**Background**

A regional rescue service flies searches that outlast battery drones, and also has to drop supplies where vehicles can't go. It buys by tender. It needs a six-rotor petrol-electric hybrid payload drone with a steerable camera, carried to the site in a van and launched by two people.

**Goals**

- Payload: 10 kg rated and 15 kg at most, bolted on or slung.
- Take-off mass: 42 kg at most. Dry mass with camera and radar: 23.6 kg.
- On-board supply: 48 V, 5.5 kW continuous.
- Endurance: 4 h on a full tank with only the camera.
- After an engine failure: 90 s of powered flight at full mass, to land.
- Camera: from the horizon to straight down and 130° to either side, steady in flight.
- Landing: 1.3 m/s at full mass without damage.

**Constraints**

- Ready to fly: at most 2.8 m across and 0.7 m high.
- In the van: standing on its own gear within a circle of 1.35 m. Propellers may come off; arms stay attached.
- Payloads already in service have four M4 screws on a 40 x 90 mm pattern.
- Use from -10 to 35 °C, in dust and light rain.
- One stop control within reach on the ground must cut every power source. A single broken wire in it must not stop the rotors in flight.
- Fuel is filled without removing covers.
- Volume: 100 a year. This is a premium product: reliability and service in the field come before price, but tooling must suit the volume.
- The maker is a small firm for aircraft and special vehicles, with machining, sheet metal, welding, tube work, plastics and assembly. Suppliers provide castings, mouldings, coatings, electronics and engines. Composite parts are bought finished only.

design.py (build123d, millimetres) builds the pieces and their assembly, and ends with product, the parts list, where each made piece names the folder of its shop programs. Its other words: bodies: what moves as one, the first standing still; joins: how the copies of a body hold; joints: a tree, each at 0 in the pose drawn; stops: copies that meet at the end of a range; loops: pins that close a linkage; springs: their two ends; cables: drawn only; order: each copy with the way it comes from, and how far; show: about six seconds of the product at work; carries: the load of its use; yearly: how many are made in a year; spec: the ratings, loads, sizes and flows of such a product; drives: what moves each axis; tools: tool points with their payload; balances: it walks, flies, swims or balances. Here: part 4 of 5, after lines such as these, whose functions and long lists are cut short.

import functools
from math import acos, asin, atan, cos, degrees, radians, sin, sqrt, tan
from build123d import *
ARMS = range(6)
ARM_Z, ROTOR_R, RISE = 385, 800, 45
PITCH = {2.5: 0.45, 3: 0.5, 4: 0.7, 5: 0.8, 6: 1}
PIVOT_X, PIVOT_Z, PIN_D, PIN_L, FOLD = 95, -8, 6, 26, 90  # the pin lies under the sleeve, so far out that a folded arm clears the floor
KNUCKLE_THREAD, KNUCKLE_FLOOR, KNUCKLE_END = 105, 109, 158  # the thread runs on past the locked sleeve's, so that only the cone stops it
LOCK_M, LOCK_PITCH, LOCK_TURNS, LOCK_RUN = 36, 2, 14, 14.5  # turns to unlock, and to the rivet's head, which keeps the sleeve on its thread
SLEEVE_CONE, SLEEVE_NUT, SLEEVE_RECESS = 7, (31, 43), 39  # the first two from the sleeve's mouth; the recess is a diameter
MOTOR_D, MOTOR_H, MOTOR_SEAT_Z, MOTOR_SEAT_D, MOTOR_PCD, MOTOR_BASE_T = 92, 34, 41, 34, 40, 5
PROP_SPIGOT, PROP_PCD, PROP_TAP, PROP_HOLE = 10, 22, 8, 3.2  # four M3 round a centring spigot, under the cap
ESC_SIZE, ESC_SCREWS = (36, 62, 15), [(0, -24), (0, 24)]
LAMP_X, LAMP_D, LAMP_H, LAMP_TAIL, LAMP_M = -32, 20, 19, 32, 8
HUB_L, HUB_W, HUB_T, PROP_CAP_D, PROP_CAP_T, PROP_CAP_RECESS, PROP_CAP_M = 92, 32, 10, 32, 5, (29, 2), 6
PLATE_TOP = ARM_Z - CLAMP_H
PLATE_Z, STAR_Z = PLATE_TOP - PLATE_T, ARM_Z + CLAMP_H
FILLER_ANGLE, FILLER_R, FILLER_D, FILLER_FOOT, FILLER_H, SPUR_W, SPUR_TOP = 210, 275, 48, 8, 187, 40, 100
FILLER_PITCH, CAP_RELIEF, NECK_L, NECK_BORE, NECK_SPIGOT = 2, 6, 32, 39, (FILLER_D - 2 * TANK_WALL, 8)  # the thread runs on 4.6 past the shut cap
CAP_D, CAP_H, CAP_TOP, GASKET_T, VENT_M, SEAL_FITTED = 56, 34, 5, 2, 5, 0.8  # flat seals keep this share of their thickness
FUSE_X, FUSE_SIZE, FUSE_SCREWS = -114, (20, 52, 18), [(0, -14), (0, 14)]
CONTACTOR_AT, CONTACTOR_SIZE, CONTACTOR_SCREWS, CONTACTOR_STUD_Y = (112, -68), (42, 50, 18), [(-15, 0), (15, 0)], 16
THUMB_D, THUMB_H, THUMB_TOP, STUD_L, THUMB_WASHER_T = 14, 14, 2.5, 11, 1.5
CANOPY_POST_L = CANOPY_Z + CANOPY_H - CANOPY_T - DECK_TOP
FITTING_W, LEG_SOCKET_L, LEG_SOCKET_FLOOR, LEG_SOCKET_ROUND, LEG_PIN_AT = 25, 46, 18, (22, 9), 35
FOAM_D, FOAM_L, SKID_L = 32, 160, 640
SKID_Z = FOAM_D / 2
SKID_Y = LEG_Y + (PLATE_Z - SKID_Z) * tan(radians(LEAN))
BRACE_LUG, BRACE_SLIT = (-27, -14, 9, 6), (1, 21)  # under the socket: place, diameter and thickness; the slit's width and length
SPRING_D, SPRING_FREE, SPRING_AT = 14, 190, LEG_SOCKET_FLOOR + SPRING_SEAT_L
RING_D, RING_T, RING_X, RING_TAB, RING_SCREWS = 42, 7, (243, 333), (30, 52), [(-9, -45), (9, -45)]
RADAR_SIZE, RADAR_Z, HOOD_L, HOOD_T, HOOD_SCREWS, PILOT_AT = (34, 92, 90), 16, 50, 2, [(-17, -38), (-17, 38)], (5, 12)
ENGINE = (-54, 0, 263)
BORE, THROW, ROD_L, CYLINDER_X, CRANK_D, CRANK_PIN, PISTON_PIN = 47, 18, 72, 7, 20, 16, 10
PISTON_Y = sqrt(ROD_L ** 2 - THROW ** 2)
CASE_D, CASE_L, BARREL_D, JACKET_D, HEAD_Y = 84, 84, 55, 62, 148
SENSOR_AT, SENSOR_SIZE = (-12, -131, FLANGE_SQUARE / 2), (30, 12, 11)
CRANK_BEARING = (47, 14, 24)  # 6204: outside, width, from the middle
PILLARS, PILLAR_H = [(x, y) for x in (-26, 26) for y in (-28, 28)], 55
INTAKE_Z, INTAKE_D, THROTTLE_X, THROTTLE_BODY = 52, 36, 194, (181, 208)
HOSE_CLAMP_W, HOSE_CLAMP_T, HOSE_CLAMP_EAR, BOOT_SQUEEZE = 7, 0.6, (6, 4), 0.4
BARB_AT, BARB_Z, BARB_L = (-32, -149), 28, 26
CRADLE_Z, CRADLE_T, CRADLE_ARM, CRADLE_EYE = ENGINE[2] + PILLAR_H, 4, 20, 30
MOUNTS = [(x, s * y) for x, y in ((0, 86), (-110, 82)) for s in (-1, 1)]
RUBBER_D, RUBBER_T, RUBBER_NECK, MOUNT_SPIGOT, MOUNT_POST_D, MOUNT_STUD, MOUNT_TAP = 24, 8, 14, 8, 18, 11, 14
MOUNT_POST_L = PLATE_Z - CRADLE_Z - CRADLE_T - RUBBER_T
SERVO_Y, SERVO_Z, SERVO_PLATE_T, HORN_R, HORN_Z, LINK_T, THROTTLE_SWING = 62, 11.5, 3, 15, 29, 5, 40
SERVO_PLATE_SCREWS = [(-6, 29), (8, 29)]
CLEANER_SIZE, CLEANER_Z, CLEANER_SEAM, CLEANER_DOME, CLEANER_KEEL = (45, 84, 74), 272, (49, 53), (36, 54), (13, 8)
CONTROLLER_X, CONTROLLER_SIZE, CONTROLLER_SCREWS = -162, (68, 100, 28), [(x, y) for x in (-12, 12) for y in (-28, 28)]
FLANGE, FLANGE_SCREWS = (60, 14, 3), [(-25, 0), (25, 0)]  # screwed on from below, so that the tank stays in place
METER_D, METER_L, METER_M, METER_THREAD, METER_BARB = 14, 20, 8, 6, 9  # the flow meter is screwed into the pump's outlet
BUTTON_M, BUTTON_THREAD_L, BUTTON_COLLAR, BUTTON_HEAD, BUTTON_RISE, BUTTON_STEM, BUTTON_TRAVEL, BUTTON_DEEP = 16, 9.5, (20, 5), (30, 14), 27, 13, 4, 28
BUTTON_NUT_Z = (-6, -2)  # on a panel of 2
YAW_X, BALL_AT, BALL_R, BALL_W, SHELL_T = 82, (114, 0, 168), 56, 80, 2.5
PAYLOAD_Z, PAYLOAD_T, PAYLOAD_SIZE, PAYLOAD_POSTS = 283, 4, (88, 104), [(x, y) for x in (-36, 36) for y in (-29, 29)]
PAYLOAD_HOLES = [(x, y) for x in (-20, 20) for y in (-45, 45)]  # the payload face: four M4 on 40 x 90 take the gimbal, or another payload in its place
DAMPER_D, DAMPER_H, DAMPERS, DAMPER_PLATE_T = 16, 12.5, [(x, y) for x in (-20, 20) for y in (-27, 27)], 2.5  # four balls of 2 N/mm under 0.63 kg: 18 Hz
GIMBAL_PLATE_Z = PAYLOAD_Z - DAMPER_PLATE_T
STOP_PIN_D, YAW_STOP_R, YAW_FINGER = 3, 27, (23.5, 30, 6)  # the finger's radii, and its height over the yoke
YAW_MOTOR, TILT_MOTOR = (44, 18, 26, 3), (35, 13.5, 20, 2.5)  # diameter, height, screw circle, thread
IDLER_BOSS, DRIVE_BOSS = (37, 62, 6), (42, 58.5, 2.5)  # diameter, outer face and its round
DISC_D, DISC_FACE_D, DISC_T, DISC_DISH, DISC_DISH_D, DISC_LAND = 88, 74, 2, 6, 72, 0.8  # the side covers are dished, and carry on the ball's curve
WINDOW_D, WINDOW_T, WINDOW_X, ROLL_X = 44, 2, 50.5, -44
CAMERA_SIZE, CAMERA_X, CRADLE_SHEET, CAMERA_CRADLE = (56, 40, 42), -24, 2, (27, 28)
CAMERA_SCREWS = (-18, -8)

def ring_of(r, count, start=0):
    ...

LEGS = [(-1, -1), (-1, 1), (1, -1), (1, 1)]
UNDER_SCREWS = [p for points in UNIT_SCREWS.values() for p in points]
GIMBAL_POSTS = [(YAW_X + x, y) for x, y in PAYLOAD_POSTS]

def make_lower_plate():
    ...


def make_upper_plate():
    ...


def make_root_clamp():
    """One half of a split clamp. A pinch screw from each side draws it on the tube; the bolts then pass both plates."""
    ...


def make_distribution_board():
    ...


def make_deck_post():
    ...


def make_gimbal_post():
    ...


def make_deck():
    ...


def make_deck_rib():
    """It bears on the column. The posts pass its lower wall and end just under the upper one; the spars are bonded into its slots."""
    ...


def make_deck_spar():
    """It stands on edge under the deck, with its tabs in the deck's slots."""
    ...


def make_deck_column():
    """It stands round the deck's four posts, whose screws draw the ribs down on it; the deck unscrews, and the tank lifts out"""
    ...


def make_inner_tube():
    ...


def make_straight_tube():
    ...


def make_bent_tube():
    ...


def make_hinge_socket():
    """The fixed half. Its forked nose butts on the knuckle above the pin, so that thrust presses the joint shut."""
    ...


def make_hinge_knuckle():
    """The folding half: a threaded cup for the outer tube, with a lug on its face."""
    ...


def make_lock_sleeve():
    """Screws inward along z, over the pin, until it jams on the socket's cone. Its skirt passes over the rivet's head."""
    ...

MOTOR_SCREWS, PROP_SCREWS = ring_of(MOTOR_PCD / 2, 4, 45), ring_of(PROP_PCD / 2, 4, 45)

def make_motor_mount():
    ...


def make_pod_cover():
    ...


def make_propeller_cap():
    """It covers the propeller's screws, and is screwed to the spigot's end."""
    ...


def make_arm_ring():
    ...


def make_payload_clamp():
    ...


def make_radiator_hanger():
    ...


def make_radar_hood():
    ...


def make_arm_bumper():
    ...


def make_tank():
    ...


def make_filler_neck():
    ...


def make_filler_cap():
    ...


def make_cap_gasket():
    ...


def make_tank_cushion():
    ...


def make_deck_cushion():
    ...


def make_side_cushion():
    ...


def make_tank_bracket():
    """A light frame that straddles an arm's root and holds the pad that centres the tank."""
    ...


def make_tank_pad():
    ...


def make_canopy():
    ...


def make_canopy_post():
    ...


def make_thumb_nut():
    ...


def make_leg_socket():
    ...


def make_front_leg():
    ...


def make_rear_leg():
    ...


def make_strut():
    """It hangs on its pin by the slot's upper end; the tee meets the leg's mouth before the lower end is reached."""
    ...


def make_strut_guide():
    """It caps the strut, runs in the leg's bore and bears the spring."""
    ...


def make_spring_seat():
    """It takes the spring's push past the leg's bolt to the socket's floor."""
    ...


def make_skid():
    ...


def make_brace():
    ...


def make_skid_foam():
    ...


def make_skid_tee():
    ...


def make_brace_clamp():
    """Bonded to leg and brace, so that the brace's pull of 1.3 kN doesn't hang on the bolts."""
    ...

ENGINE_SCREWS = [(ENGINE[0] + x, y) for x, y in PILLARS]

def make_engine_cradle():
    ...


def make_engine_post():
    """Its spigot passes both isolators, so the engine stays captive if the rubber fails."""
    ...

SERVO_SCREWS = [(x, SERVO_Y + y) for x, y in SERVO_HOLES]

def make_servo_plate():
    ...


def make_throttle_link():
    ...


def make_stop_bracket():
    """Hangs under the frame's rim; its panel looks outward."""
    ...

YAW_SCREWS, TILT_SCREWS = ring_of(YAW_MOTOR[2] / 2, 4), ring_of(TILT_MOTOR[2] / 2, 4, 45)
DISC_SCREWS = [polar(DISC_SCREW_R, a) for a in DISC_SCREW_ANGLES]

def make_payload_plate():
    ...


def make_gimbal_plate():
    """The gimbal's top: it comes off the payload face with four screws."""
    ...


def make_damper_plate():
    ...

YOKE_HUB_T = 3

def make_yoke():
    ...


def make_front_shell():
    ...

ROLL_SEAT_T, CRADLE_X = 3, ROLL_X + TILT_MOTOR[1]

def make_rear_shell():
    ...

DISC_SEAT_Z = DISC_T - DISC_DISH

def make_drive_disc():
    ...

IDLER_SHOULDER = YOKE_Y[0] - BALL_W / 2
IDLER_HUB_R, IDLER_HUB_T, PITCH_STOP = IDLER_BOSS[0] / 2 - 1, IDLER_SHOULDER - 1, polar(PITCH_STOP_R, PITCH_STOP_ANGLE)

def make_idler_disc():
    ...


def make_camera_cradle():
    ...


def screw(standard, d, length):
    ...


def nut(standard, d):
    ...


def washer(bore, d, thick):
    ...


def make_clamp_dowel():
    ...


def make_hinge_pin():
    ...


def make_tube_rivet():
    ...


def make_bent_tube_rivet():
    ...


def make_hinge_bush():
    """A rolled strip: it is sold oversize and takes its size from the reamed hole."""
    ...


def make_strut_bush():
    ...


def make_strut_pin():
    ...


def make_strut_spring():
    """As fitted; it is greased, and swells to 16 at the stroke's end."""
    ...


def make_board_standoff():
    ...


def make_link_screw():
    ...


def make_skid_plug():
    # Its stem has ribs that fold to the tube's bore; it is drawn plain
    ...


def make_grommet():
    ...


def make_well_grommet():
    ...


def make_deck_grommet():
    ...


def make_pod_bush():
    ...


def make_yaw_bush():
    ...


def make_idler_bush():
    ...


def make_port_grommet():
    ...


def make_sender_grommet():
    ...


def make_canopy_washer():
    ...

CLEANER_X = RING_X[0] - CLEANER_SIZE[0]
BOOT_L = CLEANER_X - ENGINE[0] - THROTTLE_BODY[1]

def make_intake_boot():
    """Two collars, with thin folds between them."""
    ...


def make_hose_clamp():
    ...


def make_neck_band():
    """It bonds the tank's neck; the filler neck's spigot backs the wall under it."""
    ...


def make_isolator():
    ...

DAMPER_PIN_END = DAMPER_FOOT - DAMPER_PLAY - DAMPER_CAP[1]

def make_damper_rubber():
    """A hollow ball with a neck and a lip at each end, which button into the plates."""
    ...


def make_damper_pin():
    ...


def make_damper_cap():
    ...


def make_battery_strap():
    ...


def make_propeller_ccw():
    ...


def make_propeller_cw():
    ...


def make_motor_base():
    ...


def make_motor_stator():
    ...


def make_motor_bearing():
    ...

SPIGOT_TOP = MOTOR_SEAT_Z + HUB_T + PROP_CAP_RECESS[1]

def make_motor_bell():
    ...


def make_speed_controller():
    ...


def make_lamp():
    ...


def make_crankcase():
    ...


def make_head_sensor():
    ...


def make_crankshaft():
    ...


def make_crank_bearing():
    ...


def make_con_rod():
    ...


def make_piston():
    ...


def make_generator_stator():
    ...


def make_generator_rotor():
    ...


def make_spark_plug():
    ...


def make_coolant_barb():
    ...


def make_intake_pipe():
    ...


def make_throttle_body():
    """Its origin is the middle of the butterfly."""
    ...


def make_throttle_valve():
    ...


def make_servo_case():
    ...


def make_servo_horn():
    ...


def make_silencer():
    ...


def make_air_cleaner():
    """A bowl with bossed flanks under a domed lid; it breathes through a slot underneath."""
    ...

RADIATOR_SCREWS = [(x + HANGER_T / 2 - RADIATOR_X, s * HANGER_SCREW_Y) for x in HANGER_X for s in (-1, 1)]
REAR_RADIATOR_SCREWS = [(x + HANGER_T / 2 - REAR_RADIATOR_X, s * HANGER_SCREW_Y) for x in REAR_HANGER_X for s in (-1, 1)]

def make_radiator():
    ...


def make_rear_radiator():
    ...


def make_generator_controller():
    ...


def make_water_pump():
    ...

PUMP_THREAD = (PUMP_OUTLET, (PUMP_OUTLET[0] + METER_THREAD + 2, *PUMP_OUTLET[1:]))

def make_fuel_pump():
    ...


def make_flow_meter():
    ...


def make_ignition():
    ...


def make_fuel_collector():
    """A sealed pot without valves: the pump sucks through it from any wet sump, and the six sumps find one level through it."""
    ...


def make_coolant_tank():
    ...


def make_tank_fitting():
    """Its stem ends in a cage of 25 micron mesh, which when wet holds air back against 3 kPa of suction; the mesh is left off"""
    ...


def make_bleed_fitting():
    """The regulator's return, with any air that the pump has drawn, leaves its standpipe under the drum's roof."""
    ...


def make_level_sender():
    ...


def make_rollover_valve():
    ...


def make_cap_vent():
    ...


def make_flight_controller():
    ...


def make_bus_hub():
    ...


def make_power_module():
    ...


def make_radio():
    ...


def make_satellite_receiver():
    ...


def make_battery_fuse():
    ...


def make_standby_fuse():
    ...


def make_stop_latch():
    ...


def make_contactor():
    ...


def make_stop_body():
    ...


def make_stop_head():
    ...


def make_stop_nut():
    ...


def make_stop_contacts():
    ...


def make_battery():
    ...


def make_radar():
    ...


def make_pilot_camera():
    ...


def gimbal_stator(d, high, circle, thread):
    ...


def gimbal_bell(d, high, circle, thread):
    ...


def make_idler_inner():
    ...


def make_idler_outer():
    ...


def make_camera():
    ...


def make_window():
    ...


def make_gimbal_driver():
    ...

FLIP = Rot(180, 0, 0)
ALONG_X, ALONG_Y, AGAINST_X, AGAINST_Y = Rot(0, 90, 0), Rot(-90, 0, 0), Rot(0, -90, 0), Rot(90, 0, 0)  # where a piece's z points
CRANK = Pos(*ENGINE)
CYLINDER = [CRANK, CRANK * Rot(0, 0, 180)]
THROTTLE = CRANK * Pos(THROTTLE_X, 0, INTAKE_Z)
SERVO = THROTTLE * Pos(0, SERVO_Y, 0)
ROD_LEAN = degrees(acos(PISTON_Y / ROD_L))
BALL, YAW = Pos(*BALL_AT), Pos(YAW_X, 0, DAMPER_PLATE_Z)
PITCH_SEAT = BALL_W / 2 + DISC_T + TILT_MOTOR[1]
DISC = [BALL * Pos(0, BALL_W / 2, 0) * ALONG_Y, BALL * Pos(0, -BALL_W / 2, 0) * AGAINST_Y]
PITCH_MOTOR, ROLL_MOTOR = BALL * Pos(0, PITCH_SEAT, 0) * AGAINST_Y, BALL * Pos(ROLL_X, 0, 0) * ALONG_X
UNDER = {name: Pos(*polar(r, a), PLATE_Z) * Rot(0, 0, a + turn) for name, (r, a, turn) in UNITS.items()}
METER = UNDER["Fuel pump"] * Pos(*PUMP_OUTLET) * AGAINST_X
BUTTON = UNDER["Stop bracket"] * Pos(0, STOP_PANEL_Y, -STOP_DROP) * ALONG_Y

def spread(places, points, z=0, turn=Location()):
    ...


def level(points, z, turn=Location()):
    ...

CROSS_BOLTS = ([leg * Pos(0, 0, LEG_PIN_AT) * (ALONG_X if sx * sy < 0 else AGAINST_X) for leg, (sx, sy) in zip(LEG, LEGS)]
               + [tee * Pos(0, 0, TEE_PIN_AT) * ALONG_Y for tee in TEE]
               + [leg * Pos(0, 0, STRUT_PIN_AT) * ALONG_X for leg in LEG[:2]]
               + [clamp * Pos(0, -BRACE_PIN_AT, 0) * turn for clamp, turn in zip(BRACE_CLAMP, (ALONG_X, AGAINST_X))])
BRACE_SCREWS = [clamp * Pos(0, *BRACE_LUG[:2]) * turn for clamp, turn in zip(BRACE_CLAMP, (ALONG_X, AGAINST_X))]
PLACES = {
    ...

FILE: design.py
    "Skid foam": [Pos(sx * SKID_L / 2, sy * SKID_Y, SKID_Z) * (AGAINST_X if sx > 0 else ALONG_X) for sx, sy in LEGS],
    "Skid plug": [Pos(sx * SKID_L / 2, sy * SKID_Y, SKID_Z) * (ALONG_X if sx > 0 else AGAINST_X) for sx, sy in LEGS],
    "Cross bolt": [b * Pos(0, 0, FITTING_W / 2) for b in CROSS_BOLTS],
    "Brace screw": [b * Pos(0, 0, BRACE_LUG[3] / 2) for b in BRACE_SCREWS],
    "Cross nut": [b * Pos(0, 0, -FITTING_W / 2) * FLIP for b in CROSS_BOLTS] + [b * Pos(0, 0, -BRACE_LUG[3] / 2) * FLIP for b in BRACE_SCREWS],
    "Engine cradle": [Pos(0, 0, CRADLE_Z)],
    "Engine screw": level(ENGINE_SCREWS, CRADLE_Z + CRADLE_T),
    "Engine post": level(MOUNTS, PLATE_Z - MOUNT_POST_L),
    "Engine post screw": level(MOUNTS, PLATE_TOP),
    "Isolator": level(MOUNTS, CRADLE_Z + CRADLE_T) + level(MOUNTS, CRADLE_Z, FLIP),
    "Isolator washer": level(MOUNTS, CRADLE_Z - RUBBER_T, FLIP),
    "Isolator nut": level(MOUNTS, CRADLE_Z - RUBBER_T - 1.6, FLIP),
    "Crankcase": [CRANK],
    "Crankshaft": [CRANK],
    "Crank bearing": [c * Pos(CRANK_BEARING[2], 0, 0) * ALONG_X for c in CYLINDER],
    "Con rod": [CRANK * Rot(90 + 90 * s, 0, 0) * Pos(s * CYLINDER_X, 0, THROW) * Rot(ROD_LEAN, 0, 0) * Rot(0, 90, -90) for s in (-1, 1)],
    "Piston": [c * Pos(-CYLINDER_X, -PISTON_Y, 0) * FLIP for c in CYLINDER],
    "Generator stator": [CRANK],
    "Generator rotor": [CRANK],
    "Spark plug": [c * Pos(-CYLINDER_X, -HEAD_Y, 0) * AGAINST_Y for c in CYLINDER],
    "Coolant barb": spread(CYLINDER, [BARB_AT], BARB_Z),
    "Head sensor": [CRANK * Pos(*SENSOR_AT)],
    "Intake pipe": [CRANK],
    "Silencer": [CRANK],
    "Throttle body": [THROTTLE],
    "Throttle valve": [THROTTLE],
    "Servo plate": [THROTTLE * Pos(0, 0, SERVO_Z - SERVO_PLATE_T)],
    "Servo case": [SERVO],
    "Servo horn": [SERVO],
    "Servo screw": spread([THROTTLE], SERVO_PLATE_SCREWS, SERVO_Z) + spread([THROTTLE], SERVO_SCREWS, SERVO_Z + 2.5),
    "Throttle link": [THROTTLE * Pos(HORN_R, 0, HORN_Z + 0.3)],
    "Link screw": [p * Pos(HORN_R, 0, HORN_Z) for p in (THROTTLE, SERVO)],
    "Intake boot": [Pos(CLEANER_X - BOOT_L, 0, ENGINE[2] + INTAKE_Z) * ALONG_X],
    "Hose clamp": [Pos(x, 0, ENGINE[2] + INTAKE_Z) * ALONG_X for x in (CLEANER_X - BOOT_L + 0.5, CLEANER_X - HOSE_CLAMP_W - 0.5)],
    "Air cleaner": [Pos(CLEANER_X, 0, CLEANER_Z)],
    **{name: [place] for name, place in UNDER.items()},
    "Flow meter": [METER],
    "Stop body": [BUTTON],
    "Stop head": [BUTTON],
    "Stop nut": [BUTTON * Pos(0, 0, -FLANGE[2] - BUTTON_NUT_Z[1])],
    "Stop contacts": [BUTTON],
    "Generator controller": [Pos(CONTROLLER_X, 0, PLATE_Z)],
    "Unit screw": level(UNDER_SCREWS, PLATE_Z - FLANGE[2], FLIP),
    "Gimbal post": level(GIMBAL_POSTS, PAYLOAD_Z + PAYLOAD_T),
    "Gimbal post screw": level(GIMBAL_POSTS, PAYLOAD_Z, FLIP) + level(GIMBAL_POSTS, PLATE_TOP),
    "Payload plate": [Pos(YAW_X, 0, PAYLOAD_Z)],
    "Gimbal plate": [Pos(YAW_X, 0, GIMBAL_PLATE_Z)],
    "Gimbal screw": spread([Pos(YAW_X, 0, GIMBAL_PLATE_Z)], PAYLOAD_HOLES, 0, FLIP),
    "Damper plate": [YAW],
    "Damper rubber": spread([YAW], DAMPERS, DAMPER_PLATE_T),
    "Damper pin": spread([YAW], DAMPERS, DAMPER_PLATE_T),
    "Damper cap": spread([YAW], DAMPERS, DAMPER_PLATE_T + DAMPER_PIN_END),
    "Yaw stop screw": [YAW * Pos(YAW_STOP_R, 0, DAMPER_PLATE_T)],
    "Yaw stop nut": [YAW * Pos(YAW_STOP_R, 0, 0) * FLIP * Rot(0, 0, 30)],
    "Yaw bush": [YAW * Pos(0, 0, DAMPER_PLATE_T)],
    "Gimbal driver": [YAW * Pos(-22.5, 0, DAMPER_PLATE_T)],
    "Yaw stator": [YAW * FLIP * Rot(0, 0, 45)],
    "Yaw bell": [YAW * FLIP],
    "Yaw screw": (spread([YAW], YAW_SCREWS, DAMPER_PLATE_T)
                  + spread([YAW], ring_of(YAW_MOTOR[2] / 2, 4, 45), -YAW_MOTOR[1] - YOKE_HUB_T, FLIP)),
    "Yoke": [BALL],
    "Tilt stator": [PITCH_MOTOR, ROLL_MOTOR],
    "Tilt bell": [PITCH_MOTOR, ROLL_MOTOR],
    "Tilt screw": (spread([PITCH_MOTOR], TILT_SCREWS, PITCH_SEAT - DRIVE_BOSS[1], FLIP) + spread([PITCH_MOTOR], TILT_SCREWS, TILT_MOTOR[1] + DISC_T)
                   + spread([ROLL_MOTOR], TILT_SCREWS, -ROLL_SEAT_T, FLIP) + spread([ROLL_MOTOR], TILT_SCREWS, TILT_MOTOR[1] + CRADLE_SHEET)),
    "Drive disc": DISC[:1],
    "Idler disc": DISC[1:],
    "Idler bush": [DISC[1] * FLIP],
    "Idler inner": [DISC[1] * Pos(0, 0, IDLER_SHOULDER)],
    "Idler outer": [DISC[1] * Pos(0, 0, IDLER_SHOULDER)],
    "Pitch stop screw": spread(DISC[1:], [PITCH_STOP], 0, FLIP),
    "Shell screw": spread(DISC, DISC_SCREWS, DISC_SEAT_Z),
    "Front shell": [BALL],
    "Rear shell": [BALL],
    "Window": [BALL * Pos(WINDOW_X - WINDOW_T, 0, 0) * ALONG_X],
    "Camera cradle": [BALL * Pos(CRADLE_X, 0, 0)],
    "Camera": [BALL * Pos(CAMERA_X, 0, 0)],
    "Camera screw": [BALL * Pos(x, s * (CAMERA_SIZE[1] / 2 + CRADLE_SHEET), 0) * turn for s, turn in ((-1, AGAINST_Y), (1, ALONG_Y)) for x in CAMERA_SCREWS],
}

SCREWS = {
    "Clamp bolt": ("ISO4762", 4, 55), "Pinch screw": ("ISO4762", 3, 20), "Board screw": ("ISO7380", 3, 6), "Mount screw": ("ISO4762", 3, 12), "Motor screw": ("ISO7380", 4, 8),
    "Cover screw": ("ISO7380", 3, 8), "Controller screw": ("ISO7380", 3, 6), "Ring screw": ("ISO4762", 3, 12), "Tab screw": ("ISO7380", 4, 12),
    "Radiator screw": ("ISO4762", 4, 12), "Hood screw": ("ISO7380", 3, 8), "Pilot screw": ("ISO7380", 4, 8), "Bracket screw": ("ISO7380", 3, 8),
    "Post screw": ("ISO7380", 4, 10), "Leg screw": ("ISO7380", 4, 12), "Cross bolt": ("ISO4762", 3, 30), "Engine screw": ("ISO4762", 5, 16),
    "Engine post screw": ("ISO7380", 5, 12), "Servo screw": ("ISO7380", 3, 6), "Unit screw": ("ISO4762", 3, 6), "Gimbal post screw": ("ISO7380", 4, 12),
    "Gimbal screw": ("ISO7380", 4, 8), "Yaw screw": ("ISO7380", 3, 6), "Tilt screw": ("ISO7380", 2.5, 6), "Shell screw": ("TAPPING", 2.2, 6.5),
    "Camera screw": ("ISO7380", 2.5, 6), "Propeller screw": ("ISO7380", 3, 16), "Pad screw": ("ISO7380", 3, 8), "Fuse screw": ("ISO7380", 3, 8),
    "Cap screw": ("ISO7380", PROP_CAP_M, 12), "Contactor screw": ("ISO7380", 3, 8), "Yaw stop screw": ("ISO4762", STOP_PIN_D, 20), "Pitch stop screw": ("ISO7380", STOP_PIN_D, 8),
    "Brace screw": ("ISO7380", 3, 12)}
LOCK_NUTS = {"Clamp nut": ("ISO10511", 4), "Cross nut": ("ISO10511", 3), "Isolator nut": ("ISO10511", 6), "Yaw stop nut": ("ISO10511", STOP_PIN_D)}


def placed(name, shape=None):
    if shape is None:
        shape = screw(*SCREWS[name]) if name in SCREWS else nut(*LOCK_NUTS[name])
    return [place * shape for place in PLACES[name]]


if __name__ == "__main__":
    assembly = Compound(children=[
        *placed("Lower plate", make_lower_plate()),  # Lower plate
        *placed("Upper plate", make_upper_plate()),  # Upper plate
        *placed("Grommet", make_grommet()),  # Grommet
        *placed("Well grommet", make_well_grommet()),  # Well grommet
        *placed("Deck grommet", make_deck_grommet()),  # Deck grommet
        *placed("Root clamp", make_root_clamp()),  # Root clamp
        *placed("Pinch screw"),  # Pinch screw
        *placed("Clamp dowel", make_clamp_dowel()),  # Clamp dowel
        *placed("Clamp bolt"),  # Clamp bolt
        *placed("Clamp nut"),  # Clamp nut
        *placed("Distribution board", make_distribution_board()),  # Distribution board
        *placed("Board standoff", make_board_standoff()),  # Board standoff
        *placed("Board screw"),  # Board screw
        *placed("Inner tube", make_inner_tube()),  # Inner tube
        *placed("Hinge socket", make_hinge_socket()),  # Hinge socket
        *placed("Hinge knuckle", make_hinge_knuckle()),  # Hinge knuckle
        *placed("Hinge bush", make_hinge_bush()),  # Hinge bush
        *placed("Hinge pin", make_hinge_pin()),  # Hinge pin
        *placed("Lock sleeve", make_lock_sleeve()),  # Lock sleeve
        *placed("Straight tube", make_straight_tube()),  # Straight tube
        *placed("Bent tube", make_bent_tube()),  # Bent tube
        *placed("Tube rivet", make_tube_rivet()),  # Tube rivet
        *placed("Bent tube rivet", make_bent_tube_rivet()),  # Bent tube rivet
        *placed("Motor mount", make_motor_mount()),  # Motor mount
        *placed("Pod bush", make_pod_bush()),  # Pod bush
        *placed("Mount screw"),  # Mount screw
        *placed("Motor base", make_motor_base()),  # Motor base
        *placed("Motor stator", make_motor_stator()),  # Motor stator
        *placed("Motor bearing", make_motor_bearing()),  # Motor bearing
        *placed("Motor bell", make_motor_bell()),  # Motor bell
        *placed("Motor screw"),  # Motor screw
        *placed("Pod cover", make_pod_cover()),  # Pod cover
        *placed("Cover screw"),  # Cover screw
        *placed("Speed controller", make_speed_controller()),  # Speed controller
        *placed("Controller screw"),  # Controller screw
        *placed("Red lamp", make_lamp()),  # Red lamp
        *placed("Green lamp", make_lamp()),  # Green lamp
        *placed("Lamp nut", nut("ISO4035", LAMP_M)),  # Lamp nut
        *placed("Propeller CCW", make_propeller_ccw()),  # Propeller CCW
        *placed("Propeller CW", make_propeller_cw()),  # Propeller CW
        *placed("Propeller cap", make_propeller_cap()),  # Propeller cap
        *placed("Propeller screw"),  # Propeller screw
        *placed("Cap screw"),  # Cap screw
        *placed("Arm bumper", make_arm_bumper()),  # Arm bumper
        *placed("Arm ring", make_arm_ring()),  # Arm ring
        *placed("Radiator hanger", make_radiator_hanger()),  # Radiator hanger
        *placed("Payload clamp", make_payload_clamp()),  # Payload clamp
        *placed("Ring screw"),  # Ring screw
        *placed("Tab screw"),  # Tab screw
        *placed("Radiator", make_radiator()),  # Radiator
        *placed("Rear radiator", make_rear_radiator()),  # Rear radiator
        *placed("Radiator screw"),  # Radiator screw
        *placed("Radar", make_radar()),  # Radar
        *placed("Radar hood", make_radar_hood()),  # Radar hood
        *placed("Hood screw"),  # Hood screw
        *placed("Pilot camera", make_pilot_camera()),  # Pilot camera
        *placed("Pilot screw"),  # Pilot screw
        *placed("Tank", make_tank()),  # Tank
        *placed("Tank cushion", make_tank_cushion()),  # Tank cushion
        *placed("Deck cushion", make_deck_cushion()),  # Deck cushion
        *placed("Side cushion", make_side_cushion()),  # Side cushion
        *placed("Port grommet", make_port_grommet()),  # Port grommet
        *placed("Sender grommet", make_sender_grommet()),  # Sender grommet
        *placed("Tank fitting", make_tank_fitting()),  # Tank fitting
        *placed("Bleed fitting", make_bleed_fitting()),  # Bleed fitting
        *placed("Level sender", make_level_sender()),  # Level sender
        *placed("Rollover valve", make_rollover_valve()),  # Rollover valve
        *placed("Filler neck", make_filler_neck()),  # Filler neck
        *placed("Neck band", make_neck_band()),  # Neck band
        *placed("Cap gasket", make_cap_gasket()),  # Cap gasket
        *placed("Filler cap", make_filler_cap()),  # Filler cap
        *placed("Cap vent", make_cap_vent()),  # Cap vent
        *placed("Tank bracket", make_tank_bracket()),  # Tank bracket
        *placed("Tank pad", make_tank_pad()),  # Tank pad
        *placed("Bracket screw"),  # Bracket screw
        *placed("Pad screw"),  # Pad screw
        *placed("Deck post", make_deck_post()),  # Deck post
        *placed("Deck", make_deck()),  # Deck
        *placed("Deck rib", make_deck_rib()),  # Deck rib
        *placed("Deck spar", make_deck_spar()),  # Deck spar
        *placed("Deck column", make_deck_column()),  # Deck column
        *placed("Post screw"),  # Post screw
        *placed("Canopy post", make_canopy_post()),  # Canopy post
        *placed("Canopy", make_canopy()),  # Canopy
        *placed("Canopy washer", make_canopy_washer()),  # Canopy washer
        *placed("Thumb nut", make_thumb_nut()),  # Thumb nut
        *placed("Battery", make_battery()),  # Battery
        *placed("Battery fuse", make_battery_fuse()),  # Battery fuse
        *placed("Fuse screw"),  # Fuse screw
        *placed("Contactor", make_contactor()),  # Contactor
        *placed("Contactor screw"),  # Contactor screw
        *placed("Battery strap", make_battery_strap()),  # Battery strap
        *placed("Flight controller", make_flight_controller()),  # Flight controller
        *placed("Satellite receiver", make_satellite_receiver()),  # Satellite receiver
        *placed("Radio", make_radio()),  # Radio
        *placed("Power module", make_power_module()),  # Power module
        *placed("Bus hub", make_bus_hub()),  # Bus hub
        *placed("Standby fuse", make_standby_fuse()),  # Standby fuse
        *placed("Stop latch", make_stop_latch()),  # Stop latch
        *placed("Leg socket", make_leg_socket()),  # Leg socket
        *placed("Leg screw"),  # Leg screw
        *placed("Rear leg", make_rear_leg()),  # Rear leg
        *placed("Front leg", make_front_leg()),  # Front leg
        *placed("Spring seat", make_spring_seat()),  # Spring seat
        *placed("Strut spring", make_strut_spring()),  # Strut spring

        *placed("Strut guide", make_strut_guide()),  # Strut guide
        *placed("Strut", make_strut()),  # Strut
        *placed("Strut bush", make_strut_bush()),  # Strut bush
        *placed("Strut pin", make_strut_pin()),  # Strut pin
        *placed("Skid tee", make_skid_tee()),  # Skid tee
        *placed("Brace clamp", make_brace_clamp()),  # Brace clamp
        *placed("Brace", make_brace()),  # Brace
        *placed("Skid", make_skid()),  # Skid
        *placed("Skid foam", make_skid_foam()),  # Skid foam
        *placed("Skid plug", make_skid_plug()),  # Skid plug
        *placed("Cross bolt"),  # Cross bolt
        *placed("Brace screw"),  # Brace screw
        *placed("Cross nut"),  # Cross nut
        *placed("Engine cradle", make_engine_cradle()),  # Engine cradle
        *placed("Engine screw"),  # Engine screw
        *placed("Engine post", make_engine_post()),  # Engine post
        *placed("Engine post screw"),  # Engine post screw
        *placed("Isolator", make_isolator()),  # Isolator
        *placed("Isolator washer", washer(6.4, 18, 1.6)),  # Isolator washer
        *placed("Isolator nut"),  # Isolator nut
        *placed("Crankcase", make_crankcase()),  # Crankcase
        *placed("Crankshaft", make_crankshaft()),  # Crankshaft
        *placed("Crank bearing", make_crank_bearing()),  # Crank bearing
        *placed("Con rod", make_con_rod()),  # Con rod
        *placed("Piston", make_piston()),  # Piston
        *placed("Generator stator", make_generator_stator()),  # Generator stator
        *placed("Generator rotor", make_generator_rotor()),  # Generator rotor
        *placed("Spark plug", make_spark_plug()),  # Spark plug
        *placed("Coolant barb", make_coolant_barb()),  # Coolant barb
        *placed("Head sensor", make_head_sensor()),  # Head sensor
        *placed("Intake pipe", make_intake_pipe()),  # Intake pipe
        *placed("Silencer", make_silencer()),  # Silencer
        *placed("Throttle body", make_throttle_body()),  # Throttle body
        *placed("Throttle valve", make_throttle_valve()),  # Throttle valve
        *placed("Servo plate", make_servo_plate()),  # Servo plate
        *placed("Servo case", make_servo_case()),  # Servo case
        *placed("Servo horn", make_servo_horn()),  # Servo horn
        *placed("Servo screw"),  # Servo screw
        *placed("Throttle link", make_throttle_link()),  # Throttle link
        *placed("Link screw", make_link_screw()),  # Link screw
        *placed("Intake boot", make_intake_boot()),  # Intake boot
        *placed("Hose clamp", make_hose_clamp()),  # Hose clamp
        *placed("Air cleaner", make_air_cleaner()),  # Air cleaner
        *placed("Water pump", make_water_pump()),  # Water pump
        *placed("Ignition", make_ignition()),  # Ignition
        *placed("Fuel pump", make_fuel_pump()),  # Fuel pump
        *placed("Flow meter", make_flow_meter()),  # Flow meter
        *placed("Fuel collector", make_fuel_collector()),  # Fuel collector
        *placed("Coolant tank", make_coolant_tank()),  # Coolant tank
        *placed("Stop bracket", make_stop_bracket()),  # Stop bracket
        *placed("Stop body", make_stop_body()),  # Stop body
        *placed("Stop head", make_stop_head()),  # Stop head
        *placed("Stop nut", make_stop_nut()),  # Stop nut
        *placed("Stop contacts", make_stop_contacts()),  # Stop contacts
        *placed("Generator controller", make_generator_controller()),  # Generator controller
        *placed("Unit screw"),  # Unit screw
        *placed("Gimbal post", make_gimbal_post()),  # Gimbal post
        *placed("Gimbal post screw"),  # Gimbal post screw
        *placed("Payload plate", make_payload_plate()),  # Payload plate
        *placed("Gimbal plate", make_gimbal_plate()),  # Gimbal plate
        *placed("Gimbal screw"),  # Gimbal screw
        *placed("Damper plate", make_damper_plate()),  # Damper plate
        *placed("Damper cap", make_damper_cap()),  # Damper cap
        *placed("Damper rubber", make_damper_rubber()),  # Damper rubber
        *placed("Damper pin", make_damper_pin()),  # Damper pin
        *placed("Yaw stop screw"),  # Yaw stop screw
        *placed("Yaw stop nut"),  # Yaw stop nut
        *placed("Yaw bush", make_yaw_bush()),  # Yaw bush
        *placed("Gimbal driver", make_gimbal_driver()),  # Gimbal driver
        *placed("Yaw stator", gimbal_stator(*YAW_MOTOR)),  # Yaw stator
        *placed("Yaw bell", gimbal_bell(*YAW_MOTOR)),  # Yaw bell
        *placed("Yaw screw"),  # Yaw screw
        *placed("Yoke", make_yoke()),  # Yoke
        *placed("Tilt stator", gimbal_stator(*TILT_MOTOR)),  # Tilt stator
        *placed("Tilt bell", gimbal_bell(*TILT_MOTOR)),  # Tilt bell
        *placed("Tilt screw"),  # Tilt screw
        *placed("Drive disc", make_drive_disc()),  # Drive disc
        *placed("Idler disc", make_idler_disc()),  # Idler disc
        *placed("Idler bush", make_idler_bush()),  # Idler bush
        *placed("Idler inner", make_idler_inner()),  # Idler inner
        *placed("Idler outer", make_idler_outer()),  # Idler outer
        *placed("Pitch stop screw"),  # Pitch stop screw
        *placed("Shell screw"),  # Shell screw
        *placed("Front shell", make_front_shell()),  # Front shell
        *placed("Rear shell", make_rear_shell()),  # Rear shell
        *placed("Window", make_window()),  # Window
        *placed("Camera cradle", make_camera_cradle()),  # Camera cradle
        *placed("Camera", make_camera()),  # Camera
        *placed("Camera screw"),  # Camera screw
    ])


# ======== The product

def every(*names):
    return [f"{name}-{i + 1}" for name in names for i in range(len(PLACES[name]))]


def some(name, *numbers):
    return [f"{name}-{n}" for n in numbers]


def of_arm(k, *names):
    """The copies of these pieces that belong to arm k."""
    return [copy for name in names for count in [len(PLACES[name]) // 6] for copy in every(name)[k * count:(k + 1) * count]]


def at(place, x=0, y=0, z=0):
    return [round(v, 3) for v in (place * Pos(x, y, z)).position]


def way(place, x=0, y=0, z=0):
    return [round(v, 6) for v in (place * Pos(x, y, z)).position - place.position]


def thread(male, d, start, end, pitch=None):
    return {"male": male, "d": d, "pitch": pitch or PITCH[d], "from": list(start), "to": list(end)}


def tapped(points, d, z0, z1):
    return [thread(False, d, (x, y, z0), (x, y, z1)) for x, y in points]


def made(name, material, finish, **more):
    return {name: {"folder": name.lower().replace(" ", "_"), "material": material, "finish": finish, **more}}


def bought(name, sold_as, material, finish, grams, **more):
    return {name: {"bought": sold_as, "material": material, "finish": finish, "grams": grams, **more}}


AL, HARD_AL, SHEET_AL, BLACK = "aluminium 6061-T6", "aluminium 7075-T6", "aluminium 5052-H32", "black anodised"
TANK_COLOUR = "#eeeede plastic"
ROTOR_MOTOR = "brushless outrunner motor 8314, 100 KV, 48 V 70 A, spigot 10"
GENERATOR = "two-stroke flat-twin petrol engine 124 cc, water-cooled, with brushless starter motor and generator 48 V 5.5 kW"
SERVO_UNIT = "hobby servo standard 55 g, metal gears, metal horn, 1 N m"
YAW_UNIT, TILT_UNIT = "gimbal motor 4408 with magnetic encoder, hollow shaft, 12 V 0.2 N m", "gimbal motor 3505 with magnetic encoder, hollow shaft, 12 V 0.1 N m"
STOP_UNIT = "emergency stop button 16 mm, 30 mm head, twist release, 2 changeover contacts, covered plug-in terminals"
PROPELLER_UNIT = "carbon propeller 35 x 14 inch, balanced, hub insert with bore 10 and four holes on 22"
LAMP_THREAD = [thread(True, LAMP_M, (0, 0, 0), (0, 0, 7), 1)]

PIECES = {
    **made("Lower plate", HARD_AL, BLACK), **made("Upper plate", HARD_AL, BLACK), **made("Root clamp", AL, BLACK),
    **made("Distribution board", "FR4", "green"),
    **made("Inner tube", AL, BLACK), **made("Straight tube", AL, BLACK), **made("Bent tube", AL, BLACK),
    **made("Hinge socket", HARD_AL, BLACK),
    **made("Hinge knuckle", HARD_AL, BLACK, threads=[thread(True, LOCK_M, (KNUCKLE_END, 0, 0), (KNUCKLE_THREAD, 0, 0), LOCK_PITCH)]),
    **made("Lock sleeve", AL, BLACK, threads=[thread(False, LOCK_M, *[(0, 0, z) for z in SLEEVE_NUT[::-1]], LOCK_PITCH)]),
    **made("Motor mount", AL, BLACK), **made("Pod cover", SHEET_AL, BLACK),
    **made("Propeller cap", HARD_AL, "#c4222a anodised"),
    **made("Arm bumper", "rubber EPDM", "light grey"), **made("Arm ring", AL, "aluminium"), **made("Radiator hanger", AL, BLACK),
    **made("Payload clamp", AL, "aluminium"), **made("Radar hood", SHEET_AL, BLACK),
    **made("Tank", "PA6, anti-static", TANK_COLOUR),
    **made("Filler neck", "PA6, anti-static", TANK_COLOUR, threads=[thread(True, FILLER_D, (0, 0, NECK_L), (0, 0, 0), FILLER_PITCH)]),
    **made("Filler cap", "acetal (POM)", "black plastic", threads=[thread(False, FILLER_D, (0, 0, 0), (0, 0, CAP_H - CAP_TOP - CAP_RELIEF), FILLER_PITCH)]),
    **made("Cap gasket", "rubber NBR", "black rubber"), **made("Tank cushion", "rubber NBR", "black rubber"), **made("Deck cushion", "foam", "black"),
    **made("Side cushion", "foam", "white"),
    **made("Tank bracket", HARD_AL, "grey anodised"), **made("Tank pad", "acetal (POM)", "white plastic"),
    **made("Deck", HARD_AL, BLACK), **made("Deck rib", AL, "aluminium"), **made("Deck post", AL, "aluminium"),
    **made("Deck spar", AL, "aluminium"), **made("Deck column", AL, "aluminium"),
    **made("Canopy", "ASA", "#f0602c plastic"),
    **made("Canopy post", AL, "aluminium", threads=[thread(True, 5, (0, 0, CANOPY_POST_L + STUD_L), (0, 0, CANOPY_POST_L + 1.5))]),
    **made("Thumb nut", AL, BLACK, threads=tapped([(0, 0)], 5, 0, STUD_L - 1)),
    **made("Leg socket", AL, "grey anodised"), **made("Rear leg", HARD_AL, BLACK), **made("Front leg", HARD_AL, BLACK), **made("Skid", HARD_AL, BLACK), **made("Brace", HARD_AL, BLACK),
    **made("Strut", HARD_AL, BLACK), **made("Strut guide", "acetal (POM)", "white plastic"), **made("Spring seat", "acetal (POM)", "white plastic"),
    **made("Skid tee", "PA12", "black plastic"), **made("Brace clamp", "PA12", "black plastic"), **made("Skid foam", "foam", "black"),
    **made("Engine cradle", HARD_AL, "aluminium"), **made("Engine post", HARD_AL, "aluminium"),
    **made("Servo plate", HARD_AL, "aluminium"), **made("Throttle link", "acetal (POM)", "white plastic"), **made("Stop bracket", SHEET_AL, "yellow anodised"),
    **made("Gimbal post", AL, BLACK), **made("Payload plate", HARD_AL, BLACK), **made("Gimbal plate", HARD_AL, BLACK), **made("Damper plate", HARD_AL, BLACK),
    **made("Yoke", "PA12", "black plastic"), **made("Front shell", "PA12", "black plastic"), **made("Rear shell", "PA12", "black plastic"),
    **made("Drive disc", AL, "white paint"), **made("Idler disc", AL, "white paint"), **made("Camera cradle", SHEET_AL, BLACK),
    **{name: {"bought": f"{standard} {'' if standard == 'TAPPING' else 'M'}{d}x{length}", "finish": "blackened steel" if standard != "TAPPING" else "zinc steel"}
       for name, (standard, d, length) in SCREWS.items()},
    **{name: {"bought": f"{standard} M{d}", "finish": "blackened steel"} for name, (standard, d) in LOCK_NUTS.items()},
    "Lamp nut": {"bought": "ISO4035 M8x1"}, "Clamp dowel": {"bought": "ISO2338 4x8"}, "Hinge pin": {"bought": f"ISO2338 {PIN_D}x{PIN_L}"},
    "Idler inner": {"bought": "BEARING 6801"}, "Idler outer": {"bought": "BEARING 6801"},
    **bought("Hinge bush", "flanged composite bush 6 x 8 x 6, flange 12", "mild steel strip with sintered bronze and PTFE lining", "tin-plated steel", 1.45),
    **bought("Strut bush", "wrapped composite bush 16 x 18 x 15", "mild steel strip with sintered bronze and PTFE lining", "tin-plated steel", 6.01),
    **bought("Strut pin", "slotted spring pin ISO 8752 3 x 20, heavy duty, 6.32 kN", "spring steel", "oiled spring steel", 0.662, flexible=True),
    **bought("Strut spring", f"polyurethane spring rod {SPRING_D}, free length {SPRING_FREE}, 80 Shore A, 15 N/mm", "polyurethane rubber, 80 shore a", "yellow rubber", 35),
    **bought("Tube rivet", "aluminium blind rivet 3.2 x 6, black, set in a grip of 3.2", "aluminium AlMg3.5", BLACK, 0.3, set=True),
    **bought("Bent tube rivet", "aluminium blind rivet 3.2 x 6, black, set in a grip of 3.5", "aluminium AlMg3.5", BLACK, 0.3, set=True),
    **bought("Board standoff", "hexagon standoff M3 x 8, female-female, 5.5 across flats, brass", "brass", "brass", 1.41,
             threads=tapped([(0, 0)], 3, 0, 4) + tapped([(0, 0)], 3, 8, 4)),
    **bought("Link screw", "shoulder screw 4 x 6, M3, 12.9", "alloy steel 12.9", "blackened steel", 1.7, threads=[thread(True, 3, (0, 0, -1.5), (0, 0, -7))]),
    **bought("Isolator washer", "large or penny washer ISO7093 M6, 18 x 1.6, zinc steel", "mild steel", "zinc steel", 2.79),
    **bought("Skid plug", "tube end plug or cap, plug for tube dia. 16 x 1-2", "polyethylene", "black plastic", 1),
    **bought("Grommet", "push-fit grommet, hole 20, bore 15, panel 3", "rubber NBR", "black rubber", 2),
    **bought("Well grommet", "push-fit grommet, hole 72, bore 67, panel 2.5", "rubber NBR", "black rubber", 6),
    **bought("Deck grommet", "push-fit grommet, hole 50, bore 45, panel 1.5", "rubber NBR", "black rubber", 4),
    **bought("Pod bush", "slit push-fit cable bush, hole 18, bore 13, 11 long", "rubber NBR", "black rubber", 2),
    **bought("Yaw bush", "push-fit cable bush, hole 10, bore 7, 2.5 long", "rubber NBR", "black rubber", 0.3),
    **bought("Idler bush", "push-fit cable bush, hole 8, bore 5.5, 10 long", "rubber NBR", "black rubber", 0.5),
    **bought("Port grommet", "top-hat tank grommet, hole 10, bore 6", "rubber NBR", "black rubber", 0.7),
    **bought("Sender grommet", "top-hat tank grommet, hole 20, bore 14", "rubber NBR", "black rubber", 2),
    **bought("Canopy washer", "rubber sealing washer 5 x 13 x 1.5", "rubber EPDM", "black rubber", 0.2),
    **bought("Hose clamp", "one-ear hose clamp 41, band 7 x 0.6", "stainless steel", "stainless steel", 5),
    **bought("Neck band", "one-ear hose clamp 48, band 7 x 0.6", "stainless steel", "stainless steel", 6),
    **bought("Intake boot", "moulded bellows, collars 36, 44 long, wall 1.2", "rubber NBR", "black rubber", 17),
    **bought("Isolator", "anti-vibration bush 24 x 9, neck 14, for a spigot of 8", "silicone", "black rubber", 4),
    **bought("Damper rubber", "hollow gimbal damper ball 16, 2 N/mm, for holes of 8", "silicone, 30 shore a", "black", 1.5, flexible=True),
    **bought("Damper pin", "anti-drop pin 3 x 25 with split barb", "pa6", "black plastic", 0.4), **bought("Damper cap", "retaining washer 3 x 12 for an anti-drop pin", "pa6", "black plastic", 0.2),
    **bought("Battery strap", "hook-and-loop battery strap 20 x 250", "fabric", "black", 4, flexible=True),
    **bought("Propeller CCW", PROPELLER_UNIT + ", anticlockwise", "carbon laminate over foam", "#2a2a2a paint", 150),
    **bought("Propeller CW", PROPELLER_UNIT + ", clockwise", "carbon laminate over foam", "#2a2a2a paint", 150),
    **bought("Motor base", ROTOR_MOTOR, "aluminium 7075", BLACK, 60, threads=tapped(MOTOR_SCREWS, 4, 0, MOTOR_BASE_T)),
    **bought("Motor stator", ROTOR_MOTOR, "copper on silicon steel", "copper", 255),
    **bought("Motor bearing", ROTOR_MOTOR, "bearing steel", "steel", 11),
    **bought("Motor bell", ROTOR_MOTOR, "aluminium and steel", "#2e2e2e paint", 190,
             threads=tapped(PROP_SCREWS, 3, MOTOR_SEAT_Z, MOTOR_SEAT_Z - PROP_TAP) + tapped([(0, 0)], PROP_CAP_M, SPIGOT_TOP, MOTOR_SEAT_Z)),
    **bought("Speed controller", "brushless speed controller 48 V 80 A, CAN with pulse input as back-up, potted, with 12 V lamp outlet", "aluminium and resin", "dark grey plastic", 75,
             threads=tapped(ESC_SCREWS, 3, 0, 6)),
    **bought("Red lamp", "LED navigation lamp 12 V 0.5 W, red, M8", "polycarbonate", "red plastic", 5, threads=LAMP_THREAD),
    **bought("Green lamp", "LED navigation lamp 12 V 0.5 W, green, M8", "polycarbonate", "green plastic", 5, threads=LAMP_THREAD),
    **bought("Crankcase", GENERATOR, "cast aluminium", "#8c8f90 paint", 2000, threads=tapped(PILLARS, 5, PILLAR_H, PILLAR_H - 13)),
    **bought("Crankshaft", GENERATOR, "forged steel", "steel", 720), **bought("Crank bearing", GENERATOR, "bearing steel", "steel", 105),
    **bought("Con rod", GENERATOR, "forged steel", "steel", 60), **bought("Piston", GENERATOR, "aluminium", "aluminium", 95),
    **bought("Generator stator", GENERATOR, "copper on silicon steel", "copper", 950), **bought("Generator rotor", GENERATOR, "steel with magnets", "dark grey paint", 650),
    **bought("Spark plug", GENERATOR, "steel and ceramic", "steel", 35), **bought("Coolant barb", GENERATOR, "brass", "brass", 9),
    **bought("Head sensor", GENERATOR, "pbt, glass-filled", "black plastic", 6),
    **bought("Intake pipe", GENERATOR, "aluminium", "dark grey paint", 110), **bought("Silencer", GENERATOR, "stainless steel", BLACK, 380),
    **bought("Throttle body", GENERATOR, "cast aluminium", "grey paint", 120, threads=tapped(SERVO_PLATE_SCREWS, 3, SERVO_Z - SERVO_PLATE_T, SERVO_Z - SERVO_PLATE_T - 8)),
    **bought("Throttle valve", GENERATOR, "brass", "brass", 20, threads=tapped([(HORN_R, 0)], 3, HORN_Z, HORN_Z - 4.5)),
    **bought("Servo case", SERVO_UNIT, "pa6, glass-filled", "black plastic", 54),
    **bought("Servo horn", SERVO_UNIT, "aluminium", "aluminium", 4, threads=tapped([(HORN_R, 0)], 3, HORN_Z, HORN_Z - 4.5)),
    **bought("Air cleaner", "air cleaner with foam element, spigot 36, brass inserts", "pa6, glass-filled", "#808080 plastic", 110,
             threads=[thread(False, 4, (CLEANER_SIZE[0], u, ARM_Z + v - CLEANER_Z), (CLEANER_SIZE[0] - 8, u, ARM_Z + v - CLEANER_Z)) for u, v in RING_SCREWS]),
    **bought("Radiator", "brazed aluminium radiator 160 x 96 x 32, barbs 9", "aluminium", "#303030 paint", 350, threads=tapped(RADIATOR_SCREWS, 4, 0, -9)),
    **bought("Rear radiator", "brazed aluminium radiator 120 x 228 x 28, barbs 9", "aluminium", "#303030 paint", 380, threads=tapped(REAR_RADIATOR_SCREWS, 4, 0, -9)),
    **bought("Water pump", "brushless coolant pump 12 V 18 W, barbs 9", "pps", "dark grey plastic", 130),
    **bought("Coolant tank", "coolant header tank 0.1 L, barbs 9, filler cap 1.1 bar", "aluminium", "aluminium", 85),
    **bought("Fuel pump", "self-priming fuel pump 12 V 10 W, 3 bar, with shut-off solenoid, filter and regulator, barbs 5, outlet M8 x 1", "aluminium", "grey paint", 135,
             threads=[thread(False, METER_M, *PUMP_THREAD, 1)]),
    **bought("Flow meter", "fuel flow meter 5 V, 10 to 300 mL/min, M8 x 1 with seal, barb 5", "aluminium", "aluminium", 12, threads=[thread(True, METER_M, (0, 0, 0), (0, 0, -METER_THREAD), 1)]),
    **bought("Ignition", "twin ignition and injection module 12 V 8 W, with 6 V servo outlet", "aluminium and resin", "black plastic", 110),
    **bought("Fuel collector", "sealed fuel header tank 70 mL, six inlets and one outlet, barbs 5", "acetal", "white plastic", 50),
    **bought("Generator controller", "starter-generator controller and rectifier 48 V 120 A, with fuse and output relay", "aluminium", "dark grey paint", 420),
    **bought("Tank fitting", "push-in tank elbow with self-sealing mesh pickup, stem 6.6, barb 5", "acetal", "black plastic", 3),
    **bought("Bleed fitting", "push-in tank elbow with standpipe, stem 6.6, barb 5", "acetal", "black plastic", 5),
    **bought("Level sender", "fuel level sender 5 V, stem 14.6", "aluminium", "aluminium", 35),
    **bought("Rollover valve", "rollover vent valve, stem 6.6, barb 5", "acetal", "#e4e4d8 plastic", 10),
    **bought("Cap vent", "tank cap breather valve M5", "acetal", "black plastic", 6, threads=[thread(True, VENT_M, (0, 0, 0), (0, 0, -CAP_TOP))]),
    **bought("Battery", "lithium polymer pack 6S 22.2 V 5 Ah 60 C, with protection and thermistor", "lithium polymer", "blue plastic", 810),
    **bought("Battery fuse", "fuse holder with bolt-down fuse 200 A 58 V, brass inserts", "pbt, glass-filled", "black plastic", 45, threads=tapped(FUSE_SCREWS, 3, 0, 8)),
    **bought("Contactor", "sealed solid-state contactor 60 V 300 A, two-way, with pre-charge", "aluminium and resin", "black plastic", 95,
             threads=tapped(CONTACTOR_SCREWS, 3, 0, 8)),
    **bought("Standby fuse", "sealed holder with mini blade fuse 5 A 58 V", "pbt, glass-filled", "black plastic", 8),
    **bought("Stop latch", "potted latching relay 12 V, set and reset coils, contact 60 V 2 A", "pbt and resin", "black plastic", 8),
    **bought("Stop body", STOP_UNIT, "pa6", "black plastic", 5, threads=[thread(True, BUTTON_M, (0, 0, -BUTTON_THREAD_L), (0, 0, -0.5), 1)]),
    **bought("Stop nut", STOP_UNIT, "pa6", "grey plastic", 1.5, threads=[thread(False, BUTTON_M, *[(0, 0, z) for z in BUTTON_NUT_Z], 1)]),
    **bought("Stop head", STOP_UNIT, "pa6", "red plastic", 6), **bought("Stop contacts", STOP_UNIT, "pa6", "grey plastic", 5),
    **bought("Flight controller", "flight controller 5 V 3 W, two supply inputs, on damping foam tape", "aluminium", "dark grey paint", 85),
    **bought("Satellite receiver", "satellite receiver with aerial 5 V 1 W", "abs", "white plastic", 40),
    **bought("Radio", "video and control radio 12 V 10 W, with two supply inputs, Ethernet port, start, stop and off outputs, fan and hand-held stop sender", "aluminium", "black plastic", 130),
    **bought("Power module", "power module 48 V to 12 V 10 A and 5 V 4 A, fused, with latching off input", "aluminium", "black plastic", 70),
    **bought("Bus hub", "CAN and power hub with Ethernet switch, 10 ports, two ideal-diode inputs, 5 V and 12 V 10 A, fused outlets", "abs", "black plastic", 45),
    **bought("Radar", "obstacle radar 12 V 4 W, CAN, brass inserts", "abs", "#383838 plastic", 190,
             threads=tapped(HOOD_SCREWS, 3, RADAR_SIZE[2], RADAR_SIZE[2] - 7) + [thread(False, 4, (0, u, -v - RADAR_Z), (-8, u, -v - RADAR_Z)) for u, v in RING_SCREWS]),
    **bought("Pilot camera", "pilot's camera 12 V 2 W, Ethernet video, brass insert", "abs", "#303030 plastic", 45, threads=tapped([(0, 0)], 4, 0, 8)),
    **bought("Yaw stator", YAW_UNIT, "aluminium", BLACK, 55, threads=tapped(ring_of(YAW_MOTOR[2] / 2, 4, 45), 3, 0, 4.5)),
    **bought("Yaw bell", YAW_UNIT, "aluminium and steel", BLACK, 35, threads=tapped(ring_of(YAW_MOTOR[2] / 2, 4, 45), 3, YAW_MOTOR[1], YAW_MOTOR[1] - 4.3)),
    **bought("Tilt stator", TILT_UNIT, "aluminium", BLACK, 30, threads=tapped(TILT_SCREWS, 2.5, 0, 4.5)),
    **bought("Tilt bell", TILT_UNIT, "aluminium and steel", BLACK, 18, threads=tapped(TILT_SCREWS, 2.5, TILT_MOTOR[1], TILT_MOTOR[1] - 4.3)),
    **bought("Gimbal driver", "three-axis gimbal driver 12 V 3 A", "abs", "black plastic", 12),
    **bought("Camera", "zoom camera block 12 V 4 W, Ethernet video, with inertial sensor", "aluminium and glass", "dark grey paint", 150,
             threads=[thread(False, 2.5, (u - CAMERA_X, s * CAMERA_SIZE[1] / 2, 0), (u - CAMERA_X, s * (CAMERA_SIZE[1] / 2 - 6), 0)) for u in CAMERA_SCREWS for s in (-1, 1)]),
    **bought("Window", "coated glass window 44 x 2", "glass", "dark grey glass", 8),
}

OUTER_TUBE = [f"{'Bent' if k % 2 else 'Straight'} tube-{k // 2 + 1}" for k in ARMS]
PROPELLER = [f"Propeller {'CW' if k % 2 else 'CCW'}-{k // 2 + 1}" for k in ARMS]
LAMP = ["Red lamp-1", "Red lamp-2", "Green lamp-1", "Green lamp-2", "Green lamp-3", "Red lamp-3"]
OUTER_RIVET = [some("Bent tube rivet", k, k + 1) if k % 2 else some("Tube rivet", k + 7, k + 8) for k in ARMS]  # in the knuckle, and in the mount
LEG_TUBE = every("Rear leg", "Front leg")
AVIONICS = every("Flight controller", "Satellite receiver", "Radio", "Power module", "Bus hub", "Standby fuse", "Stop latch")
TILT_SCREW = [every("Tilt screw")[i:i + 4] for i in (0, 4, 8, 12)]

BODIES = {"frame": ["Lower plate-1"]}
for k in ARMS:
    BODIES[f"arm {k + 1}"] = [OUTER_TUBE[k], LAMP[k], *OUTER_RIVET[k], *of_arm(
        k, "Hinge knuckle", "Hinge bush", "Motor mount", "Pod bush", "Mount screw", "Motor base", "Motor stator", "Motor bearing",
        "Motor screw", "Pod cover", "Cover screw", "Speed controller", "Controller screw", "Lamp nut")]
    BODIES[f"sleeve {k + 1}"] = of_arm(k, "Lock sleeve")
    BODIES[f"rotor {k + 1}"] = [PROPELLER[k], *of_arm(k, "Motor bell", "Propeller cap", "Propeller screw", "Cap screw")]
RADIATOR_SETS = {k: [core, *some("Radiator hanger", 2 * i + 1, 2 * i + 2), *every("Radiator screw")[4 * i:4 * i + 4], *some("Ring screw", 2 * i + 3, 2 * i + 4)]
                 for i, (k, core) in enumerate(((0, "Radiator-1"), (2, "Rear radiator-1")))}
for k, copies in RADIATOR_SETS.items():
    BODIES[f"arm {k + 1}"] += copies
for i in (0, 1):
    BODIES[f"skid {i + 1}"] = [f"Skid-{i + 1}", *every("Skid tee", "Skid foam", "Skid plug", "Strut", "Strut guide")[i::2], *some("Cross bolt", i + 5, i + 7), *some("Cross nut", i + 5, i + 7)]
BODIES.update({
    "crank": ["Crankshaft-1", "Generator rotor-1"], "rod 1": ["Con rod-1"], "rod 2": ["Con rod-2"], "piston 1": ["Piston-1"], "piston 2": ["Piston-2"],
    "horn": ["Servo horn-1", "Link screw-2"], "link": ["Throttle link-1"], "butterfly": ["Throttle valve-1", "Link screw-1"], "button": ["Stop head-1"],
    "yoke": ["Yoke-1", "Yaw bell-1", "Tilt stator-1", "Idler outer-1", *every("Yaw screw")[4:], *TILT_SCREW[0]],
    "ball": ["Tilt bell-1", "Tilt stator-2", *every("Drive disc", "Idler disc", "Idler bush", "Idler inner", "Front shell", "Rear shell", "Window", "Shell screw", "Pitch stop screw"),
             *TILT_SCREW[1], *TILT_SCREW[2]],
    "camera": ["Tilt bell-2", *every("Camera cradle", "Camera", "Camera screw"), *TILT_SCREW[3]]})

JOINS = [
    *[[half, f"Inner tube-{k + 1}", "clamp"] for k in ARMS for half in of_arm(k, "Root clamp")],
    *[[f"Clamp dowel-{k + 1}", of_arm(k, "Root clamp")[0], "press"] for k in ARMS],  # m6 in H7, with retaining compound
    *[[f"Hinge pin-{k + 1}", f"Hinge socket-{k + 1}", "press"] for k in ARMS],  # m6 in H7, with retaining compound
    *[[f"Inner tube-{k + 1}", f"Hinge socket-{k + 1}", "glue"] for k in ARMS],
    *[[OUTER_TUBE[k], f"Hinge knuckle-{k + 1}", "glue"] for k in ARMS],
    *[[f"Motor mount-{k + 1}", OUTER_TUBE[k], "clamp"] for k in ARMS],
    *[[bush, f"Hinge knuckle-{k + 1}", "press"] for k in ARMS for bush in of_arm(k, "Hinge bush")],
    *[[f"Pod bush-{k + 1}", f"Motor mount-{k + 1}", "press"] for k in ARMS], ["Yaw bush-1", "Damper plate-1", "press"],
    *[[ring, "Inner tube-1", "clamp"] for ring in every("Arm ring")],
    *[[ring, OUTER_TUBE[k], "clamp"] for ring, k in zip(every("Radiator hanger"), (0, 0, 2, 2))],
    *[[ring, "Brace-1", "clamp"] for ring in every("Payload clamp")],
    ["Filler neck-1", "Tank-1", "weld"],  # spin-welded
    ["Neck band-1", "Tank-1", "clamp"],
    ["Arm bumper-1", "Inner tube-5", "glue"],
    *[[f"{name}-{i + 1}", f"Skid-{i % 2 + 1}", how] for name, how in (("Skid tee", "glue"), ("Skid foam", "glue"), ("Skid plug", "press")) for i in range(4)],
    *[[f"Skid tee-{i + 1}", f"Strut-{i + 1}", "glue"] for i in range(4)],  # the adhesive sets with the struts in their legs, so that they run parallel
    *[[f"Strut guide-{i + 1}", f"Strut-{i + 1}", "press"] for i in range(4)],
    *[[bush, leg, "press"] for bush, leg in zip(every("Strut bush"), LEG_TUBE)], *[[pin, leg, "press"] for pin, leg in zip(every("Strut pin"), every("Front leg"))],
    *[[f"Brace clamp-{i}", piece, "glue"] for i in (1, 2) for piece in (f"Rear leg-{i}", "Brace-1")],
    *[[spar, rib, "glue"] for spar in every("Deck spar") for rib in every("Deck rib")],
    *[[pad, "Lower plate-1", "glue"] for pad in every("Tank cushion")[:6]],
    *[[piece, "Deck-1", "glue"] for piece in every("Tank cushion")[6:] + every("Deck rib", "Deck spar") + AVIONICS],  # the avionics sit on double-sided foam tape
    *[[f"Deck cushion-{i + 1}", f"Deck rib-{i // 2 + 1}", "glue"] for i in range(4)], *[[pad, "Tank-1", "glue"] for pad in every("Side cushion")],
    *[[seal, "Tank-1", "press"] for seal in every("Port grommet", "Sender grommet")],
    *[[piece, seal, "press"] for piece, seal in zip(every("Tank fitting", "Bleed fitting", "Rollover valve", "Level sender"), every("Port grommet", "Sender grommet"))],
    *[[f"Battery strap-{i + 1}", f"Battery-{i % 2 + 1}", "tie"] for i in range(4)],  # closed by hook and loop
    ["Intake boot-1", "Throttle body-1", "press"], ["Intake boot-1", "Air cleaner-1", "press"], *[[band, "Intake boot-1", "clamp"] for band in every("Hose clamp")],
    *[[ball, plate, "snap"] for ball in every("Damper rubber") for plate in ("Damper plate-1", "Gimbal plate-1")],
    *[[pin, ball, "press"] for pin, ball in zip(every("Damper pin"), every("Damper rubber"))],
    *[[cap, pin, "snap"] for cap, pin in zip(every("Damper cap"), every("Damper pin"))],
    ["Window-1", "Front shell-1", "glue"], ["Gimbal driver-1", "Damper plate-1", "glue"],
    ["Idler outer-1", "Yoke-1", "glue"], ["Idler inner-1", "Idler disc-1", "press"], ["Idler bush-1", "Idler disc-1", "press"]]


def hinge(name, on, moves, place, axis, **more):
    return {"name": name, "type": "hinge", "on": on, "moves": moves, "at": at(place), "axis": way(place, *axis), **more}


X, Y, Z = (1, 0, 0), (0, 1, 0), (0, 0, 1)
UNLOCKED, PEAK_THRUST = 360 * LOCK_TURNS, 130
CRANK_PINS = [c * Pos(-CYLINDER_X, 0, 0) * Pos(0, 0, s * THROW) for c, s in zip(CYLINDER, (1, -1))]
WRIST_PINS = [c * Pos(-CYLINDER_X, -PISTON_Y, 0) for c in CYLINDER]
